Server builders need to connect eight internal hard drives to a machine whose mainboard has no ports for them. They want a plug-in controller card for a PCIe slot: a SAS host bus adapter. A technician fits it with the server off, plugs in the drive cables and leaves it running. The same board must later suit low-profile servers by changing only its bracket. There, cables have little room above the board's edge.

The driver software is written for one controller chip, so that chip is fixed: 27 mm square, 2.3 mm high, with a 25 mm square lid, and giving off 6.5 W. The server blows air along the card toward the rear panel, which has its own vents.

| Need | Target or limit |
|---|---|
| Volume | 100,000 a year |
| Slot | PCIe x8: tab 51.3 mm, 49 contacts a side at 1.0 mm, key 1.9 mm, card 1.57 ± 0.13 mm |
| Rear panel | Full-height PCIe bracket, 120 × 18.42 mm; exchangeable |
| Board | At most 68.9 mm high and 167.65 mm long |
| Parts on the board | At most 14.47 mm in front, 2.67 mm behind |
| Drive cables | SFF-8087, four drives each; 25 N tug when latched |
| Controller | Under 110 °C in 55 °C air at 1 m/s |
| Load on the chip's lid | At most 40 N |
| Supply | 12 V, at most 10 W |
| Mass | At most 100 g |
| Transport shock | 50 g in any direction |
| Duty | Continuous, five years without service |
| Works cost | At most US$35 without the controller |

**Design reasoning**

## What the brief comes down to

The slot, rear panel and cable standard fix most outside faces. Three problems remain: cooling 6.5 W under a low ceiling, bringing two cables out of a short card, and keeping steady loads off small solder joints.

A bare chip can't cool itself. With about 20 W/m²K in slow air, its 7.3 cm² top would rise 6.5 / (20 × 0.00073) = 445 K. The brief allows 55 K.

At 50 g, an 80 g card weighs 0.08 × 50 × 9.81 = 39 N. A 19 g cooler pulls at its fastening with 9.3 N. So the cooler must be pressed down with clearly more than 9.3 N, and with less than the lid's 40 N.

## Choices that set the layout

| Question | Chosen | Alternative | Why it loses |
|---|---|---|---|
| Where cables leave | Top edge, near the bracket | Far end | Cables would stand in the incoming air, ahead of the cooler |
| Plugs at that edge | In a notch 14.5 mm deep | Straight edge | Plugs would stand 14.5 mm further out |
| Moving the heat | Finned sink in the server's air | Small fan | A wearing part in a five-year duty |
| Sink metal | Aluminium, about 18 g | Copper, same shape | 59 g, which takes the card to about 121 g |
| Holding the sink | One wire spring on two anchors | Four sprung screws | Larger holes through the crowded layers round the chip, and four screws to drive |
| Holding the bracket | Two screws | Rivets | The bracket must be exchangeable |

The board is 160 × 68.9 mm. The notch is 41.8 mm wide, and two sockets sit side by side behind it, 21.3 mm apart. The controller stands over the finger tab, with the sink's fins along the air stream.

## Ten fins under a 14.47 mm ceiling

The sink is 40 mm long, 37.3 mm wide and 10 mm high. On the chip and a 0.2 mm thermal pad, its top is 2.3 + 0.2 + 10 = 12.5 mm above the board. Ten fins at 4 mm pitch, with the floor between them, give about 75 cm² of surface. At 20 W/m²K the rise is 6.5 / (20 × 0.0075) = 43 K, so the sink reaches about 98 °C in 55 °C air. The pad adds 0.7 K: 6.5 W × 0.0002 / (3 × 0.000625). This is close enough to the limit to need a test.

## One wire that presses in the middle

A Z-shaped wire lies along the sink's centre line, and its two arms hook under wire hoops at opposite corners. The two forces balance about the chip's centre.

The free arms stand 22° higher, which puts the hooks 4.5 mm above their fitted place. Twist in the middle gives 0.45 mm/N at the hook and bending of the arm 0.08 mm/N, so each hook carries 4.5 / 0.53, about 8.5 N. The chip gets about 17 N.

Stiffness follows the fourth power of diameter. With the same bends, 1.0 mm wire would give about 8 N, less than the shock load, and 1.5 mm wire about 41 N, more than the lid allows. The wire is 1.2 mm.

Each hoop is pulled upward for life on a hot board, where solder creeps. Its legs are therefore bent 45° behind the board, so that they bear on the laminate as well as on solder.

## Cable tugs stay off the contacts

The receptacles are bought and have surface-soldered contacts. A latch on the receptacle would pass every tug to those joints. A separate metal shell takes the latch instead, with six legs through the board. A 25 N tug at about 8 mm height, over legs 6.4 mm apart from front to rear, lifts each rear leg with up to 25 × 8 / 6.4 / 2 = 16 N.

## A bracket that unscrews

Two ears lie behind the board. M3 × 4 screws end 4 − 1.57 = 2.43 mm behind it; 5 mm screws would break the 2.67 mm limit. The longest screw sold as 4 mm, 4.24 mm, ends 2.8 mm behind the thinnest board, 1.44 mm, so its length must be held to 4.1 mm. Plain 0.86 mm sheet would hold fewer than two thread turns, so drawn collars make the thread 1.56 mm long. An inward flange makes the plate about ten times stiffer against bowing. The plate has no vents, because the server has its own.

## Making 100,000 a year

| Piece | Material | Process | What it asks of the shape |
|---|---|---|---|
| Board | FR-4, eight layers | Etched, laminated, drilled, routed, bevelled | Inside corners of 0.9 mm radius or more |
| Bracket | DC01 steel, zinc plated | Progressive die | One thickness, reliefs beside bends |
| Heat sink | Aluminium 6063-T6, anodised | Extruded, sawn, staked | One section, tapered fins |
| Spring clip | Stainless 301 wire | Wire forming, stress relief | One wire, straight lengths between bends |
| Anchor hoop | Brass C260, tin over nickel | Wire forming; clinched in the board | Straight legs until fitted |
| Anchor base | PBT with 30% glass | Moulded round the hoop | Draft, wire in the parting plane |
| Cable shell | Nickel silver, 0.3 mm | Progressive die | Legs in the walls' plane |

The cost aim favours the extruded sink, the single wire and the catalogue receptacles. Also bought are the controller, thermal pad, headers, screws and small electronic parts.

The core needs about 6 A at 1 V. A linear regulator would waste (12 − 1) × 6 = 66 W, so a switching converter with a 1 µH inductor is to do this. Only the inductor is modelled so far.

## Order of assembly

1. Solder the surface-mounted parts, the back first, then the front with controller and receptacles.
2. Press in the shells, fit headers and anchors, clinch the anchors' legs, and solder.
3. Lay the wire in the sink, stake it and stick on the pad.
4. Set the sink straight down, then hook one arm after the other.
5. Slide the bracket's ears under the board and drive two screws.

## Check against the brief

| Target | Verdict |
|---|---|
| 100,000 a year | Met by choice of process: dies, extrusion, wire forming, moulding |
| PCIe x8 slot | Outline met: 51.3 mm tab, 1.9 mm key, 1.57 mm board; the 49 contacts a side have still to be drawn |
| Full-height, exchangeable bracket | Met: 120.02 mm from tab underside to toe tip, 18.42 mm wide, two screws |
| Low-profile servers later | Open: the board's height fits, but the short bracket and the cables' room above the edge have to be worked out |
| Board size | Met: 68.9 × 160 mm |
| Part heights | Front met: 12.5 mm. Behind missed: 2.43 mm, but up to 2.8 mm until the screws are held to 4.1 mm |
| Eight drives | Met: two four-drive sockets |
| 25 N tug | To be tested |
| Controller under 110 °C | To be tested; about 99 °C under the pad, before the chip's own rise |
| Lid load | Met: about 17 N, or 26 N in a 50 g shock |
| At most 10 W | Budgeted at 8 W, or 0.67 A; to be measured once the converter is designed |
| At most 100 g | Met: about 80 g |
| 50 g shock | To be tested; 17 N against 9.3 N of lift, but the sink's sideways hold has still to be worked out |
| Five years | To be tested |
| US$35 | Not costed; served by the extruded sink, wire clip and catalogue parts |

Weak spots that stay open:

- **Heat margin is small.** The unvented bracket makes air turn out over the card's open edge, past the cables. The test needs both cables plugged in. Almost 2 mm of height is left for taller fins.
- **Little holds the sink sideways.** Across the card, friction and the hoops' round crowns centre each arm, but a hard knock can shift it up to 1.5 mm either way. At 50 g the push is 9.3 N, and friction on the chip alone would need a coefficient of 9.3 / 17 = 0.55 to hold it. Narrower hoops or a side stop must be worked out before release.
- **One hook ends level with the notch's edge,** 1.3 mm from the line of the shell's side.
- **The bracket's top is soft.** A 50 N pull at the tab's free edge gives 50 × 11.4 / 2.04 = 279 MPa in the plate beside the flange's upper end, above the 140 MPa that DC01 is sure to hold. The bracket needs a steel sure to hold more than 279 MPa; until it has one, the card should be pulled close to the plate.

design.py (build123d, millimetres) builds the pieces and their assembly, and ends with product, the parts list, where each made piece names the folder of its shop programs. Its other words: bodies: what moves as one, the first standing still; joins: how the copies of a body hold; flexible: thin and springy; order: each copy with the way it comes from, and how far; show: about six seconds of the product at work; stands: false if it is held, hung or bolted down; mounted: what a wall, door or bench holds; set: formed after fitting; part_of: the larger machine; yearly: how many are made in a year; spec: the ratings, loads, sizes and flows of such a product; tools: tool points with their payload.

FILE: design.py
"""Eight-port SAS host bus adapter: a PCIe x8 card on a full-height bracket, lying parts up."""
from math import cos, radians, sin, tan

from build123d import *


ON_BASE = (Align.CENTER, Align.CENTER, Align.MIN)

# Board, to PCIe CEM, low profile. x runs from the bracket's end, y from the tips of the fingers.
BOARD_L, BOARD_H, BOARD_T = 160, 68.9, 1.57
TAB_X0, TAB_X1, KEY_X, KEY_W, KEY_DEPTH = 45, 96.3, 57.15, 1.9, 8.4
FOOT_Y, SHOULDER_Y, FOOT_W, LUG_X0, LUG_X1 = 4.5, 12.75, 15, 33.35, 41.35
NOTCH_X0, NOTCH_X1, NOTCH_Y = 13.2, 55, 54.4
TAB_CHAMFER, BEVEL, BEVEL_ANGLE = 0.5, 1.2, 20
SCREWS, SCREW_HOLE = [(7.25, 9.35), (7.25, 63.25)], 3.2
TOOLING_HOLES = [(99.4, 16.5, 3.8), (155.6, 16.2, 3.2)]
EARTH_HOLE, EARTH_HOLE_D = (124.6, 16.5), 2.6
EARTH_SLOT, EARTH_SLOT_SIZE = (30.2, 16.3), (1.2, 0.6)
PIN_PITCH, PIN_HOLE = 2.54, 1.0
SPARE_PINS = [(60.3 + k * PIN_PITCH, 66) for k in (-1, 0, 1)] + [(96, 65.6 - k * PIN_PITCH) for k in (0, 1)]

# Bracket, to PCIe CEM, full height. Its inner face is x = 0 and its lower edge z = 0.
SHEET, BEND_R = 0.86, 0.5
BRACKET_GAP, EAR_Z = 1.04, 1.26  # from the board's end; the board's back, which puts its front 2.83 inside the edge
BRACKET_W, BRACKET_L, BRACKET_TOP = 18.42, 120.02, 104.86
TOE_L, TOE_STEP, TOE_ANGLE, TOE_R = 7.27, 4.11, 5, 2
HEAD_L, HEAD_OUT, HEAD_IN, TAB_L = 3.9, 3.17, 2.54, 11.8
SLOT_W, SLOT_X = 4.42, 5.08  # for the chassis screw
PEG_NOTCH_Z, PEG_NOTCH_W, PEG_NOTCH_L, PRONG_Z = 6.2, 3.8, 3.8, -1
FLANGE_Y0, FLANGE_Y1, FLANGE_W = 2.6, 91.5, 2.9
RELIEF_W, FLANGE_RELIEF, EAR_RELIEF, RELIEF_RUN = 1.8, 1.9, 2.3, 3
EAR_W = 8
EAR_L, EAR_R, COLLAR_H = 12.5, 2, 0.7
THREAD, SCREW_L = 3, 4  # the tip stays within the 2.67 that PCIe allows behind the board

# Controller and its cooling
CHIP_AT = (84.5, 42)
CHIP_W, CHIP_H, CHIP_WATTS, PAD_W, PAD_T = 27, 2.3, 6.5, 25, 0.2
SINK_L, FINS, FIN_PITCH, FIN_ROOT, FIN_TIP = 40, 10, 4, 1.3, 0.9
SINK_H, SINK_BASE, LEDGE_H = 10, 2, 3.9
WIRE, GROOVE_W = 1.2, 1.5
STAKE_X, STAKE_L, STAKE_W = 8.5, 1.6, 1
BOW_L, ARM_X, ARM_L, WIRE_R = 7, 24.3, 16.7, 1.8
HOOK_X = 29.1
BOW_H, BOW_R, ARM_RISE, KNEE_Y, HOOK_H, HOOK_ANGLE = 0.9, 30, 1, 4.5, 0.8, 45
KNEE_FREE = 22
ANCHOR_X, HOOP_WIRE, HOOP_W, ANCHOR_SIZE = 27.6, 0.8, 5.08, (2.5, 7.6, 2.5)
ANCHOR_DRAFT, ANCHOR_FOOT, STAND_OFF = 1, 3, 0.5  # the base stands clear of its solder joints
CLINCH_Z, CLINCH_R, CLINCH_ANGLE, CLINCH_L = 0.25 - BOARD_T, 0.8, 45, 1.2  # the legs bear on the board's back

# Mini-SAS sockets, with contacts to SFF-8087. Their mouths face the notch.
SOCKET_X, SHELL_Y, RECEPTACLE_Y = (44.7, 23.4), 51.2, 40.4
SHELL_W, SHELL_L, LIP_X, LIP_W = 18, 9.6, 6.2, 3
STRIP, STRIP_R, SHELL_H, LIP_H, RECEPTACLE_H = 0.3, 0.3, 8.25, 1.85, 6.4
WINDOW_X, WINDOW_Y, WINDOW = 2.75, -1.5, (2.1, 0.9)
RIB_Y, RIB, RIB_H = -3.6, (7.6, 0.8), 0.35
TONGUE_W, TONGUE_ROOT, TONGUE_DIP, FLARE_L = 9.7, -10.5, -13.7, 1.2
TONGUE_ANGLE, FLARE_ANGLE = 15, 35
SLIT_W, SLIT_L = 0.5, 1.4
LEG_Y, LEG_W, LEG_L, LEG_HOLE = (-1.6, -4.8, -8), 1.05, 2.8, 1  # 0.09 tight over the corners
LEG_TIP, LEG_TAPER, EYE, EYE_Z = 0.5, 0.9, (1.4, 0.3), -1.1  # an eye lets each leg spring
RECEPTACLE_W, RECEPTACLE_L = 17.3, 8.4
CONTACTS, CONTACT_PITCH, CONTACT_T, CONTACT_W, TAIL_Y, FOOT_L = 18, 0.8, 0.35, 0.25, -9.4, 1.9
CARD_SLOT, CARD_Z, FRONT_TAIL_Y = (15.4, 5.5, 1.2), 3.2, -6.2
POCKET = (0.45, 5, 1.5)  # room for each contact's beam to spring
PEG_X, PEG_Y, PEG_D, PEG_HOLE = 7.4, -2.5, 1.4, 1.55

# Headers and the core inductor
SERIAL_AT, SERIAL_SIZE, SERIAL_WALL, SERIAL_KEY = (140.6, 18.1), (12.7, 8.9, 9), 1, 4.2
LAMP_AT, LAMP_SIZE, LAMP_WALL, LAMP_PITCH, LAMP_HOLE = (9.1, 49.1), (7.8, 5.6, 7), 0.6, 2, 0.8
SERIAL_PIN, LAMP_PIN = 0.64, 0.5
HEADER_FLOOR, PIN_GRIP, LEAD_L = 2.4, 0.02, 2.8
INDUCTOR_AT, INDUCTOR_SIZE = (112.5, 61.5), (10.8, 10.2, 4)

# Places that follow from the sizes
BOARD_Z = HEAD_OUT + EAR_Z
TOP_Z = BOARD_Z + BOARD_T
SINK_Z = CHIP_H + PAD_T
CLIP_Z = SINK_Z + SINK_BASE + WIRE / 2
HOOP_Z = CLIP_Z + ARM_RISE + (WIRE + HOOP_WIRE - HOOP_W) / 2
HOOP_LEAD = radians(CLINCH_ANGLE) * CLINCH_R + CLINCH_L - CLINCH_Z
ANCHORS = [(CHIP_AT[0] + s * ANCHOR_X, CHIP_AT[1] - s * ARM_L) for s in (-1, 1)]
HOOP_LEGS = [(x, y + s * HOOP_W / 2) for x, y in ANCHORS for s in (-1, 1)]
SHELL_LEGS = [(s * (SHELL_W - STRIP) / 2, y) for s in (-1, 1) for y in LEG_Y]
# SFF-8087 staggers its rows by half a pitch: A1 lies at 6.6 under the plug's card, B1 at 7.0 over it
ROW_A, ROW_B = ([((CONTACTS - 1) / 2 - k + shift) * CONTACT_PITCH for k in range(CONTACTS)] for shift in (-0.25, 0.25))
SERIAL_PINS = [(i * PIN_PITCH / 2, j * PIN_PITCH / 2) for i in (-1, 1) for j in (-1, 1)]
LAMP_PINS = [(s * LAMP_PITCH / 2, 0) for s in (-1, 1)]
EAR_X = SCREWS[0][0] + BRACKET_GAP
TOE_Y = BRACKET_TOP - BRACKET_L + TOE_L


def rounded(corners):
    """A face from corners (x, y, radius)."""
    with BuildSketch() as face:
        Polygon([c[:2] for c in corners], align=None)
        for x, y, radius in corners:
            if radius:
                fillet(face.vertices().sort_by_distance((x, y, 0))[0], radius)
    return face.face() if face.face().normal_at().Z > 0 else -face.face()


def folded(middle, thickness, radius):
    """The section of bent sheet about its middle line."""
    with BuildSketch() as section:
        with BuildLine():
            FilletPolyline(middle, radius=radius + thickness / 2)
        trace(line_width=thickness)
    return section.sketch


def board_outline():
    c, k0, k1 = TAB_CHAMFER, KEY_X - KEY_W / 2, KEY_X + KEY_W / 2
    return rounded([
        (0, FOOT_Y, 0.5), (FOOT_W, FOOT_Y, 0.5), (FOOT_W, SHOULDER_Y, 1.2), (LUG_X0, SHOULDER_Y, 1.2),
        (LUG_X0, FOOT_Y, 0.5), (LUG_X1, FOOT_Y, 0.5), (LUG_X1, SHOULDER_Y, 1.8), (TAB_X0, SHOULDER_Y, 1.8),
        (TAB_X0, c, 0), (TAB_X0 + c, 0, 0), (k0 - c, 0, 0), (k0, c, 0), (k0, KEY_DEPTH, 0.9),
        (k1, KEY_DEPTH, 0.9), (k1, c, 0), (k1 + c, 0, 0), (TAB_X1 - c, 0, 0), (TAB_X1, c, 0),
        (TAB_X1, SHOULDER_Y, 1.2), (BOARD_L, SHOULDER_Y, 0.8), (BOARD_L, BOARD_H, 0.8), (NOTCH_X1, BOARD_H, 0.8),
        (NOTCH_X1, NOTCH_Y, 1.2), (NOTCH_X0, NOTCH_Y, 1.2), (NOTCH_X0, BOARD_H, 0.8), (0, BOARD_H, 0.8)])


def make_board():
    holes = [(SCREWS, SCREW_HOLE), ([EARTH_HOLE], EARTH_HOLE_D), (SPARE_PINS + HOOP_LEGS, PIN_HOLE),
             *[([(x, y)], d) for x, y, d in TOOLING_HOLES],
             ([(x + u, SHELL_Y + v) for x in SOCKET_X for u, v in SHELL_LEGS], LEG_HOLE),
             ([(x + s * PEG_X, RECEPTACLE_Y + PEG_Y) for x in SOCKET_X for s in (-1, 1)], PEG_HOLE),
             ([Vector(SERIAL_AT) + p for p in SERIAL_PINS], PIN_HOLE),
             ([Vector(LAMP_AT) + p for p in LAMP_PINS], LAMP_HOLE)]
    drop = BEVEL * tan(radians(BEVEL_ANGLE))
    with BuildPart() as board:
        with BuildSketch():
            add(board_outline())
            for places, diameter in holes:
                with Locations(*places):
                    Circle(diameter / 2, mode=Mode.SUBTRACT)
            with Locations(EARTH_SLOT):
                SlotOverall(*EARTH_SLOT_SIZE, mode=Mode.SUBTRACT)
        extrude(amount=BOARD_T)
        with BuildSketch(Plane.YZ):
            Polygon((0, 0), (BEVEL, 0), (0, drop), align=None)
            Polygon((0, BOARD_T), (0, BOARD_T - drop), (BEVEL, BOARD_T), align=None)
        extrude(amount=BOARD_L, mode=Mode.SUBTRACT)
    return board.part


def bracket_edges():
    """Corners (y, z, radius) of the plate's lower and upper edge, from the toe to the head."""
    toe, shoulder, head, w = BRACKET_TOP - BRACKET_L, TOE_Y + TOE_STEP, BRACKET_TOP - HEAD_L, BRACKET_W
    lower = [(toe, TOE_STEP, TOE_R), (TOE_Y, TOE_STEP, 1), (shoulder, 0, 1)]
    for _, y in SCREWS:
        y0, y1 = y - EAR_W / 2, y + EAR_W / 2
        lower += [(y0 - RELIEF_RUN, 0, 1), (y0 - RELIEF_W, EAR_RELIEF, 0.5), (y0, EAR_RELIEF, 0),
                  (y1, EAR_RELIEF, 0), (y1 + RELIEF_W, EAR_RELIEF, 0.5), (y1 + RELIEF_RUN, 0, 1)]
    lower += [(head - HEAD_OUT, 0, 1), (head, -HEAD_OUT, 1)]
    upper = [(toe, w - TOE_STEP, TOE_R), (TOE_Y, w - TOE_STEP, 1), (shoulder, w, 1),
             (FLANGE_Y0 - RELIEF_W, w, 0.5), (FLANGE_Y0 - RELIEF_W, w - FLANGE_RELIEF, 0.5), (FLANGE_Y0, w - FLANGE_RELIEF, 0),
             (FLANGE_Y1, w - FLANGE_RELIEF, 0), (FLANGE_Y1 + RELIEF_W, w - FLANGE_RELIEF, 0.5), (FLANGE_Y1 + RELIEF_W, w, 0.5),
             (head - 1, w, 0.5), (head, w - HEAD_IN, 0.5)]
    return lower, upper


def bracket_tab():
    """Corners (x, z, radius) of the top tab, from its lower edge round to its upper edge."""
    x0, x1, r = -SHEET - SLOT_X + SLOT_W / 2, -SHEET - SLOT_X - SLOT_W / 2, SLOT_W / 2 - 0.01
    z0, z1, notch, n = PEG_NOTCH_Z - PEG_NOTCH_W / 2, PEG_NOTCH_Z + PEG_NOTCH_W / 2, PEG_NOTCH_L - TAB_L, PEG_NOTCH_W / 2 - 0.01
    return [(x0, -HEAD_OUT, 0.5), (x0, SLOT_W / 2, r), (x1, SLOT_W / 2, r), (x1, PRONG_Z, 0.5), (-TAB_L, PRONG_Z, 3),
            (-TAB_L, z0, 0.5), (notch, z0, n), (notch, z1, n), (-TAB_L, z1, 0.5), (-TAB_L, BRACKET_W - HEAD_IN, 1)]


def make_bracket():
    lower, upper = bracket_edges()
    x, top, high, ear_z = -SHEET / 2, BRACKET_TOP + SHEET, BRACKET_W - HEAD_IN, EAR_Z - SHEET / 2
    toe = (x - TOE_L * sin(radians(TOE_ANGLE)), TOE_Y - TOE_L * cos(radians(TOE_ANGLE)))
    with BuildPart() as bracket:
        with BuildSketch():
            add(folded([toe, (x, TOE_Y), (x, top + x), (-TAB_L, top + x)], SHEET, BEND_R))
        extrude(amount=BRACKET_W, both=True)
        with BuildSketch(Plane.YZ):
            add(rounded(lower + [(top, -HEAD_OUT, 0), (top, high, 0)] + upper[::-1]))
        extrude(amount=-TAB_L, mode=Mode.INTERSECT)
        with BuildSketch(Plane.XZ.offset(-BRACKET_TOP)):  # top tab
            Rectangle(2 * TAB_L, 2 * BRACKET_W)
            add(rounded([(TAB_L, -HEAD_OUT, 0), *bracket_tab(), (TAB_L, high, 0)]), mode=Mode.SUBTRACT)
        extrude(amount=-SHEET, mode=Mode.SUBTRACT)
        with BuildSketch(Plane.XZ.offset(-FLANGE_Y0)):  # stiffening flange
            add(folded([(x, BRACKET_W - FLANGE_RELIEF), (x, BRACKET_W + x), (FLANGE_W, BRACKET_W + x)], SHEET, BEND_R))
        extrude(amount=FLANGE_Y0 - FLANGE_Y1)
        with BuildSketch(*[Plane.XZ.offset(-y) for _, y in SCREWS]):  # ears
            add(folded([(x, EAR_RELIEF), (x, ear_z), (EAR_L, ear_z)], SHEET, BEND_R))
        extrude(amount=EAR_W / 2, both=True)
        fillet(bracket.edges().filter_by(Axis.Z).group_by(Axis.X)[-1], EAR_R)
        with Locations(*[(EAR_X, y, EAR_Z) for _, y in SCREWS]):  # tapped collars
            Cylinder((THREAD + SHEET) / 2, SHEET + COLLAR_H, align=(Align.CENTER, Align.CENTER, Align.MAX))
            Hole(THREAD / 2, SHEET + COLLAR_H)
    return bracket.part


def sink_outline():
    """Corners (y, z, radius) of the extrusion: tapered fins, and the clip's groove between the middle two."""
    half = [(GROOVE_W / 2, SINK_BASE, 0.6), (GROOVE_W / 2, LEDGE_H, 0)]
    for k in range(FINS // 2):
        y, foot = (k + 0.5) * FIN_PITCH, SINK_BASE if k else LEDGE_H
        half += [(y - FIN_ROOT / 2, foot, 0.4 if k else 0), (y - FIN_TIP / 2, SINK_H, 0.4), (y + FIN_TIP / 2, SINK_H, 0.4),
                 (y + FIN_ROOT / 2, SINK_BASE if k < FINS // 2 - 1 else 0, 0.4)]
    return half + [(-y, z, r) for y, z, r in half[::-1]]


def make_sink_blank():
    with BuildPart() as blank:
        with BuildSketch(Plane.YZ):
            add(rounded(sink_outline()))
        extrude(amount=SINK_L / 2, both=True)
    return blank.part


def make_heat_sink():
    wire_top = SINK_BASE + WIRE
    depth = (LEDGE_H - wire_top) / 2
    with BuildPart() as sink:
        add(make_sink_blank())
        for z, mode in ((wire_top, Mode.ADD), (wire_top + depth, Mode.SUBTRACT)):  # the ledges are staked over the clip
            with BuildSketch(Plane.XY.offset(z)):
                with GridLocations(2 * STAKE_X, GROOVE_W, 2, 2):
                    Ellipse(STAKE_L / 2, STAKE_W / 2)
            extrude(amount=depth, mode=mode)
    return sink.part


def clip_corners():
    """The wire's corners from tip to tip, each with its bend radius."""
    half = [(BOW_L, 0, 0), (ARM_X, 0, 0), (ARM_X, -KNEE_Y, 0), (ARM_X, -ARM_L, ARM_RISE),
            (HOOK_X - HOOK_H / tan(radians(HOOK_ANGLE)), -ARM_L, ARM_RISE), (HOOK_X, -ARM_L, ARM_RISE + HOOK_H)]
    corners = [(-x, -y, z) for x, y, z in half[::-1]] + [(0, 0, BOW_H)] + half
    return corners, [BOW_R if x == 0 else WIRE_R for x, _, _ in corners[1:-1]]


def make_clip():
    corners, radii = clip_corners()
    with BuildPart() as clip:
        with BuildLine() as path:
            FilletPolyline(corners, radius=radii)
        with BuildSketch(Plane(corners[0], z_dir=Vector(corners[1]) - corners[0])):
            Circle(WIRE / 2)
        sweep(path=path.wire())
    return clip.part


def make_anchor_hoop(clinched=True):
    """A U of wire. Its legs go through the board straight, and are clinched toward each other before they are soldered."""
    crown, y = HOOP_Z + HOOP_W / 2, HOOP_W / 2
    with BuildPart() as hoop:
        with BuildLine() as path:
            TangentArc((0, 0, crown), (0, y, HOOP_Z), tangent=(0, 1, 0))
            Line((0, y, HOOP_Z), (0, y, CLINCH_Z if clinched else -HOOP_LEAD))
            if clinched:
                end = (0, y - CLINCH_R * (1 - cos(radians(CLINCH_ANGLE))), CLINCH_Z - CLINCH_R * sin(radians(CLINCH_ANGLE)))
                knee = TangentArc((0, y, CLINCH_Z), end, tangent=(0, 0, -1))
                Line(knee @ 1, knee @ 1 + (knee % 1) * CLINCH_L)
        with BuildSketch(Plane((0, 0, crown), z_dir=(0, 1, 0))):
            Circle(HOOP_WIRE / 2)
        sweep(path=path.wire())
        mirror(about=Plane.XZ)
    return hoop.part


def make_anchor_base():
    w, d, h = ANCHOR_SIZE
    half = [(ANCHOR_FOOT / 2, 0, 0.2), (ANCHOR_FOOT / 2, STAND_OFF, 0.2), (d / 2, STAND_OFF, 0.3), (d / 2, h, 0.3)]
    with BuildPart() as base:  # moulded round the hoop's legs
        with BuildSketch(Plane.YZ):
            add(rounded(half + [(-y, z, r) for y, z, r in half[::-1]]))
        extrude(amount=w / 2, both=True, taper=ANCHOR_DRAFT)
        with GridLocations(0, HOOP_W, 1, 2):
            Hole(HOOP_WIRE / 2)
    return base.part


def tongue_line():
    """The middle line (y, z) of the shell's tongue, which dips to 0.7 over the receptacle and bears on the plug's top flange."""
    roof = SHELL_H - STRIP / 2
    low = roof - (TONGUE_ROOT - TONGUE_DIP) * tan(radians(TONGUE_ANGLE))
    tip = (TONGUE_DIP - FLARE_L * cos(radians(FLARE_ANGLE)), low + FLARE_L * sin(radians(FLARE_ANGLE)))
    return [(-SHELL_L, roof), (TONGUE_ROOT, roof), (TONGUE_DIP, low), tip]


def leg_corners():
    """Corners (y, depth, radius) of a leg of the shell, from its front root round the pointed tip."""
    half = [(LEG_W / 2, 0, 0), (LEG_W / 2, LEG_L - LEG_TAPER, 0.3), (LEG_TIP / 2, LEG_L, 0.15)]
    return half + [(-y, depth, r) for y, depth, r in half[::-1]]


def make_shell():
    x, roof, lip = (SHELL_W - STRIP) / 2, SHELL_H - STRIP / 2, STRIP_R + STRIP / 2
    with BuildPart() as shell:
        with BuildSketch(Plane.XZ):
            add(folded([(-x, 0), (-x, roof), (x, roof), (x, 0)], STRIP, STRIP_R))
        extrude(amount=SHELL_L)
        with BuildSketch(*[Plane((u, v, 0), (0, 1, 0), (1, 0, 0)) for u, v in SHELL_LEGS]):
            add(rounded([(y, -depth, r) for y, depth, r in leg_corners()]))
            with Locations((0, EYE_Z)):
                SlotOverall(*EYE, rotation=90, mode=Mode.SUBTRACT)
        extrude(amount=STRIP / 2, both=True)
        with BuildSketch(Plane.YZ):
            add(folded(tongue_line(), STRIP, STRIP_R))
        extrude(amount=TONGUE_W / 2, both=True)
        with BuildSketch(Plane.YZ.offset(LIP_X), Plane.YZ.offset(-LIP_X)):  # lips that key the plug
            add(folded([(-STRIP, roof), (lip, roof), (lip, SHELL_H - LIP_H)], STRIP, STRIP_R))
        extrude(amount=LIP_W / 2, both=True)
        with BuildSketch(Plane.XY.offset(SHELL_H)):  # latch windows, and slits beside the tongue
            with Locations((WINDOW_X, WINDOW_Y), (-WINDOW_X, WINDOW_Y)):
                RectangleRounded(*WINDOW, 0.15)
            with Locations(*[(s * (TONGUE_W + SLIT_W) / 2, -SHELL_L) for s in (-1, 1)]):
                RectangleRounded(SLIT_W, 2 * SLIT_L, 0.2)
        extrude(amount=-STRIP, mode=Mode.SUBTRACT)
        for z, mode in ((SHELL_H, Mode.ADD), (SHELL_H - STRIP, Mode.SUBTRACT)):  # embossed rib
            with BuildSketch(Plane((0, RIB_Y, z))):
                SlotOverall(RIB[0] + 2 * RIB_H, RIB[1] + 2 * RIB_H)
            extrude(amount=RIB_H, taper=45, mode=mode)
    return shell.part


def contact_section(side, tail_y):
    """A contact over (1) or under (-1) the plug's card: nose, beam, leg and solder foot."""
    beam, nose = CARD_Z + side * 1, CARD_Z + side * 0.45
    return folded([(-0.8, beam), (-1.7, nose), (-4.4, beam), (tail_y, beam), (tail_y, CONTACT_W / 2),
                   (tail_y - FOOT_L, CONTACT_W / 2)], CONTACT_W, 0.2)


def make_contact(side, tail_y):
    with BuildPart() as contact:
        with BuildSketch(Plane.YZ):
            add(contact_section(side, tail_y))
        extrude(amount=CONTACT_T / 2, both=True)
    return contact.part


def make_receptacle():
    with BuildPart() as body:
        with Locations((0, -RECEPTACLE_L / 2)):
            Box(RECEPTACLE_W, RECEPTACLE_L, RECEPTACLE_H, align=ON_BASE)
        with Locations((0, -CARD_SLOT[1] / 2, CARD_Z)):
            Box(*CARD_SLOT, mode=Mode.SUBTRACT)
        chamfer(body.faces().sort_by(Axis.Y)[-1].inner_wires()[0].edges(), 0.4)
        for row, side, tail_y in ((ROW_A, -1, FRONT_TAIL_Y), (ROW_B, 1, TAIL_Y)):
            with Locations(*[(x, POCKET[1] / 2 - CARD_SLOT[1], CARD_Z + side * POCKET[2] / 2) for x in row]):
                Box(*POCKET, mode=Mode.SUBTRACT)
            with BuildSketch(*[Plane.YZ.offset(x) for x in row]):
                add(contact_section(side, tail_y))
            extrude(amount=CONTACT_T / 2, both=True, mode=Mode.SUBTRACT)
        with Locations((PEG_X, PEG_Y, -BOARD_T), (-PEG_X, PEG_Y, -BOARD_T)):
            Cylinder(PEG_D / 2, BOARD_T, align=ON_BASE)
    return body.part

def make_serial_header():
    w, d, h = SERIAL_SIZE
    with BuildPart() as header:
        Box(w, d, h, align=ON_BASE)
        with BuildSketch(Plane.XY.offset(HEADER_FLOOR)):
            Rectangle(w - 2 * SERIAL_WALL, d - 2 * SERIAL_WALL)
            with Locations((0, -d / 2)):
                Rectangle(SERIAL_KEY, d)
        extrude(amount=h, mode=Mode.SUBTRACT)
        with Locations(*SERIAL_PINS):
            Box(SERIAL_PIN - PIN_GRIP, SERIAL_PIN - PIN_GRIP, h, align=ON_BASE, mode=Mode.SUBTRACT)
    return header.part


def make_lamp_header():
    w, d, h = LAMP_SIZE
    step, ear = 0.7, 1.8
    half = [(w / 2 - step, -d / 2), (w / 2 - step, -step), (w / 2, 0), (w / 2, d / 2), (w / 2 - ear, d / 2), (w / 2 - ear, d / 2 - step)]
    with BuildPart() as header:
        with BuildSketch() as outside:
            Polygon(half + [(-x, y) for x, y in half[::-1]], align=None)
        extrude(amount=h)
        with BuildSketch(Plane.XY.offset(HEADER_FLOOR)):
            add(outside.sketch)
            offset(amount=-LAMP_WALL, kind=Kind.INTERSECTION)
        extrude(amount=h, mode=Mode.SUBTRACT)
        with Locations(*LAMP_PINS):
            Box(LAMP_PIN - PIN_GRIP, LAMP_PIN - PIN_GRIP, h, align=ON_BASE, mode=Mode.SUBTRACT)
    return header.part


def make_pin(width, height):
    with BuildPart() as pin:
        with Locations((0, 0, -LEAD_L)):
            Box(width, width, LEAD_L + height, align=ON_BASE)
        chamfer(pin.faces().sort_by(Axis.Z)[-1].edges(), width / 5)
    return pin.part


def make_inductor():
    w, d, h = INDUCTOR_SIZE
    with BuildPart() as inductor:
        with BuildSketch():
            Rectangle(w, d)
            Circle(0.54 * w, mode=Mode.INTERSECT)
        extrude(amount=h)
        fillet(inductor.faces().sort_by(Axis.Z)[-1].edges(), 0.3)
        Box(w + 0.6, 3, 1.2, align=ON_BASE)  # terminals
    return inductor.part


def make_controller():
    with BuildPart() as chip:  # balls, substrate and lid
        Box(CHIP_W - 1, CHIP_W - 1, 0.5, align=ON_BASE)
        with Locations((0, 0, 0.5)):
            Box(CHIP_W, CHIP_W, 0.8, align=ON_BASE)
        Box(PAD_W, PAD_W, CHIP_H, align=ON_BASE)
    return chip.part


def make_thermal_pad():
    with BuildPart() as pad:
        Box(PAD_W, PAD_W, PAD_T, align=ON_BASE)
    return pad.part


def make_screw():
    head_d, head_h = 5.6, 2.4  # ISO 7045
    with BuildPart() as screw:
        with BuildSketch(Plane.XZ):
            with BuildLine():
                Polyline((0, head_h), (0, -SCREW_L), (THREAD / 2, -SCREW_L), (THREAD / 2, 0), (head_d / 2, 0), (head_d / 2, 1.1))
                TangentArc((0, head_h), (head_d / 2, 1.1), tangent=(1, 0))
            make_face()
        revolve(axis=Axis.Z)
        with BuildSketch(Plane.XZ, Plane.YZ):
            Polygon((-1.6, head_h), (-0.5, 0.7), (0.5, 0.7), (1.6, head_h), align=None)
        extrude(amount=0.3, both=True, mode=Mode.SUBTRACT)
    return screw.part


def on_board(x, y, z=0):
    return Location((x, y, TOP_Z + z))


if __name__ == "__main__":
    shell, receptacle, screw = make_shell(), make_receptacle(), make_screw()
    upper_contact, lower_contact = make_contact(1, TAIL_Y), make_contact(-1, FRONT_TAIL_Y)
    hoop, anchor_base = make_anchor_hoop(), make_anchor_base()
    serial_pin, lamp_pin = make_pin(SERIAL_PIN, SERIAL_SIZE[2] - 0.6), make_pin(LAMP_PIN, LAMP_SIZE[2] - 1)
    assembly = Compound(children=[
        Location((0, 0, BOARD_Z)) * make_board(),  # Board-1
        Location((-BRACKET_GAP, 0, HEAD_OUT)) * make_bracket(),  # Bracket-1
        *[on_board(*at) * screw for at in SCREWS],  # Screw
        on_board(*CHIP_AT) * make_controller(),  # Controller-1
        on_board(*CHIP_AT, CHIP_H) * make_thermal_pad(),  # Thermal pad-1
        on_board(*CHIP_AT, SINK_Z) * make_heat_sink(),  # Heat sink-1
        on_board(*CHIP_AT, CLIP_Z) * make_clip(),  # Spring clip-1
        *[on_board(*at) * hoop for at in ANCHORS],  # Anchor hoop
        *[on_board(*at) * anchor_base for at in ANCHORS],  # Anchor base
        *[on_board(x, SHELL_Y) * shell for x in SOCKET_X],  # SAS shell
        *[on_board(x, RECEPTACLE_Y) * receptacle for x in SOCKET_X],  # SAS receptacle
        *[on_board(x + u, RECEPTACLE_Y) * upper_contact for x in SOCKET_X for u in ROW_B],  # Upper contact
        *[on_board(x + u, RECEPTACLE_Y) * lower_contact for x in SOCKET_X for u in ROW_A],  # Lower contact
        on_board(*SERIAL_AT) * make_serial_header(),  # Serial header-1
        *[on_board(*SERIAL_AT) * Location(at) * serial_pin for at in SERIAL_PINS],  # Serial pin
        on_board(*LAMP_AT) * make_lamp_header(),  # Activity header-1
        *[on_board(*LAMP_AT) * Location(at) * lamp_pin for at in LAMP_PINS],  # Activity pin
        on_board(*INDUCTOR_AT) * make_inductor(),  # Core inductor-1
    ])


def copies(name, count, first=1):
    return [f"{name}-{first + k}" for k in range(count)]


RECEPTACLE = "mini-SAS receptacle SFF-8087, 36 contacts, right angle, surface mount"
SERIAL_HEADER = "shrouded pin header 2x2, 2.54 mm pitch"
LAMP_HEADER = "wire-to-board header 1x2, 2 mm pitch"

product = {
    "name": "Eight-port SAS host bus adapter, PCIe x8",
    "yearly": 100000,
    "part_of": "server",
    "stands": False,
    "mounted": ["Bracket-1"],  # the slot holds the board's fingers too
    "pieces": {
        "Board": {"folder": "board", "material": "FR4", "finish": "green mask"},
        "Bracket": {"folder": "bracket", "material": "steel DC01", "finish": "zinc steel",
                    "threads": [{"male": False, "d": THREAD, "pitch": 0.5, "from": [EAR_X, y, EAR_Z],
                                 "to": [EAR_X, y, EAR_Z - SHEET - COLLAR_H]} for _, y in SCREWS]},
        "Heat sink": {"folder": "heat_sink", "material": "aluminium 6063-T6", "finish": "aluminium", "set": True},
        "Spring clip": {"folder": "spring_clip", "material": "stainless spring steel 301", "finish": "stainless steel", "flexible": True},
        "Anchor hoop": {"folder": "anchor_hoop", "material": "brass C260", "finish": "tin", "set": True},
        "Anchor base": {"folder": "anchor_base", "material": "PBT-GF30 V0", "finish": "black plastic"},
        "SAS shell": {"folder": "sas_shell", "material": "nickel silver", "finish": "nickel silver"},
        "Screw": {"bought": f"ISO7045 M{THREAD}x{SCREW_L}", "finish": "zinc steel"},  # with a locking patch
        # The controller's watts include what its PLLs and ports draw from 1.8 V and 3.3 V
        "Controller": {"bought": f"SAS controller chip, BGA {CHIP_W} x {CHIP_W}, 1 V {CHIP_WATTS} W", "finish": "black plastic", "grams": 4},
        "Thermal pad": {"bought": f"phase-change thermal pad {PAD_W} x {PAD_W} x {PAD_T}, 3 W/mK", "material": "silicone", "finish": "grey rubber", "grams": 0.3},
        "SAS receptacle": {"bought": RECEPTACLE, "material": "PPS-GF40", "finish": "#38363e plastic", "grams": 1.3},
        "Upper contact": {"bought": RECEPTACLE, "material": "phosphor bronze", "finish": "tin"},
        "Lower contact": {"bought": RECEPTACLE, "material": "phosphor bronze", "finish": "tin"},
        "Serial header": {"bought": SERIAL_HEADER, "material": "PBT-GF30 V0", "finish": "black plastic"},
        "Serial pin": {"bought": SERIAL_HEADER, "material": "brass C260", "finish": "tin"},
        "Activity header": {"bought": LAMP_HEADER, "material": "PA6-GF30 V0", "finish": "#e8cdb5 plastic"},
        "Activity pin": {"bought": LAMP_HEADER, "material": "brass C260", "finish": "tin"},
        "Core inductor": {"bought": "shielded power inductor 1 uH 15 A, size 1040", "finish": "#8c8083 plastic", "grams": 2.2},
    },
    "bodies": {"card": ["Board-1"]},
    "joins": [
        *[[copy, "Board-1", "solder"] for copy in (
            "Controller-1", "Core inductor-1", *copies("SAS shell", 2), *copies("Anchor hoop", 2),
            *copies("Serial pin", 4), *copies("Activity pin", 2))],
        *[[copy, "Board-1", "solder"] for copy in copies("SAS receptacle", 2)],  # by the tails of their contacts
        *[[copy, "Board-1", "press"] for copy in copies("SAS shell", 2)],
        *[[f"Anchor base-{k}", f"Anchor hoop-{k}", "overmould"] for k in (1, 2)],
        *[[pin, "Serial header-1", "press"] for pin in copies("Serial pin", 4)],
        *[[pin, "Activity header-1", "press"] for pin in copies("Activity pin", 2)],
        ["Thermal pad-1", "Heat sink-1", "glue"],  # by its own tacky face
        ["Heat sink-1", "Spring clip-1", "stake"],
        *[["Spring clip-1", copy, "snap"] for copy in copies("Anchor hoop", 2)],  # hooked under and sprung
    ],
    "order": [
        {"put": ["Board-1"]},
        {"put": ["Controller-1", "Core inductor-1"], "from": [0, 0, 1], "travel": 10},
        *[{"put": [f"SAS receptacle-{k + 1}", *copies("Upper contact", CONTACTS, 1 + k * CONTACTS),
                   *copies("Lower contact", CONTACTS, 1 + k * CONTACTS)], "from": [0, 0, 1], "travel": 12} for k in (0, 1)],
        {"put": copies("SAS shell", 2), "from": [0, 0, 1], "travel": 15},
        {"put": ["Serial header-1", *copies("Serial pin", 4)], "from": [0, 0, 1], "travel": 15},
        {"put": ["Activity header-1", *copies("Activity pin", 2)], "from": [0, 0, 1], "travel": 15},
        *[step for k in (1, 2) for step in (
            {"group": f"anchor {k}", "steps": [
                {"put": [f"Anchor hoop-{k}"]},
                {"put": [f"Anchor base-{k}"], "from": [0, 0, -1], "travel": 8}]},
            {"put": [f"@anchor {k}"], "from": [0, 0, 1], "travel": 15})],
        {"group": "cooler", "steps": [
            {"put": ["Heat sink-1"]},
            {"put": ["Spring clip-1"], "from": [0, 0, 1], "travel": 15},
            {"put": ["Thermal pad-1"], "from": [0, 0, -1], "travel": 5}]},
        # The sink is set straight down and stays there. Each arm in turn is pressed down, sprung 2.3 toward the sink
        # and let back under its hoop
        {"put": ["@cooler"], "from": [0, 0, 1], "travel": 20},
        {"put": ["Bracket-1"], "from": [-1, 0, 0], "travel": 20},
        {"put": copies("Screw", 2), "from": [0, 0, 1], "travel": 15},
    ],
    "show": [{"light": lit, "seconds": 1} for lit in (True, False) * 3],
    "spec": {
        "mates": [["Board-1", "PCIe card"], ["Bracket-1", "PCIe bracket"], ["SAS shell-1", "SFF-8087"]],
        "swap": {"pull": [0, 1, 0], "grip": "Bracket-1", "tools": True},
        "air": {"in": [1, 0, 0], "watts": 8, "rise": 10, "m_s": 1, "inlet": 55},
        "volts": 12, "watts": 8, "grams": 80,
    },
}
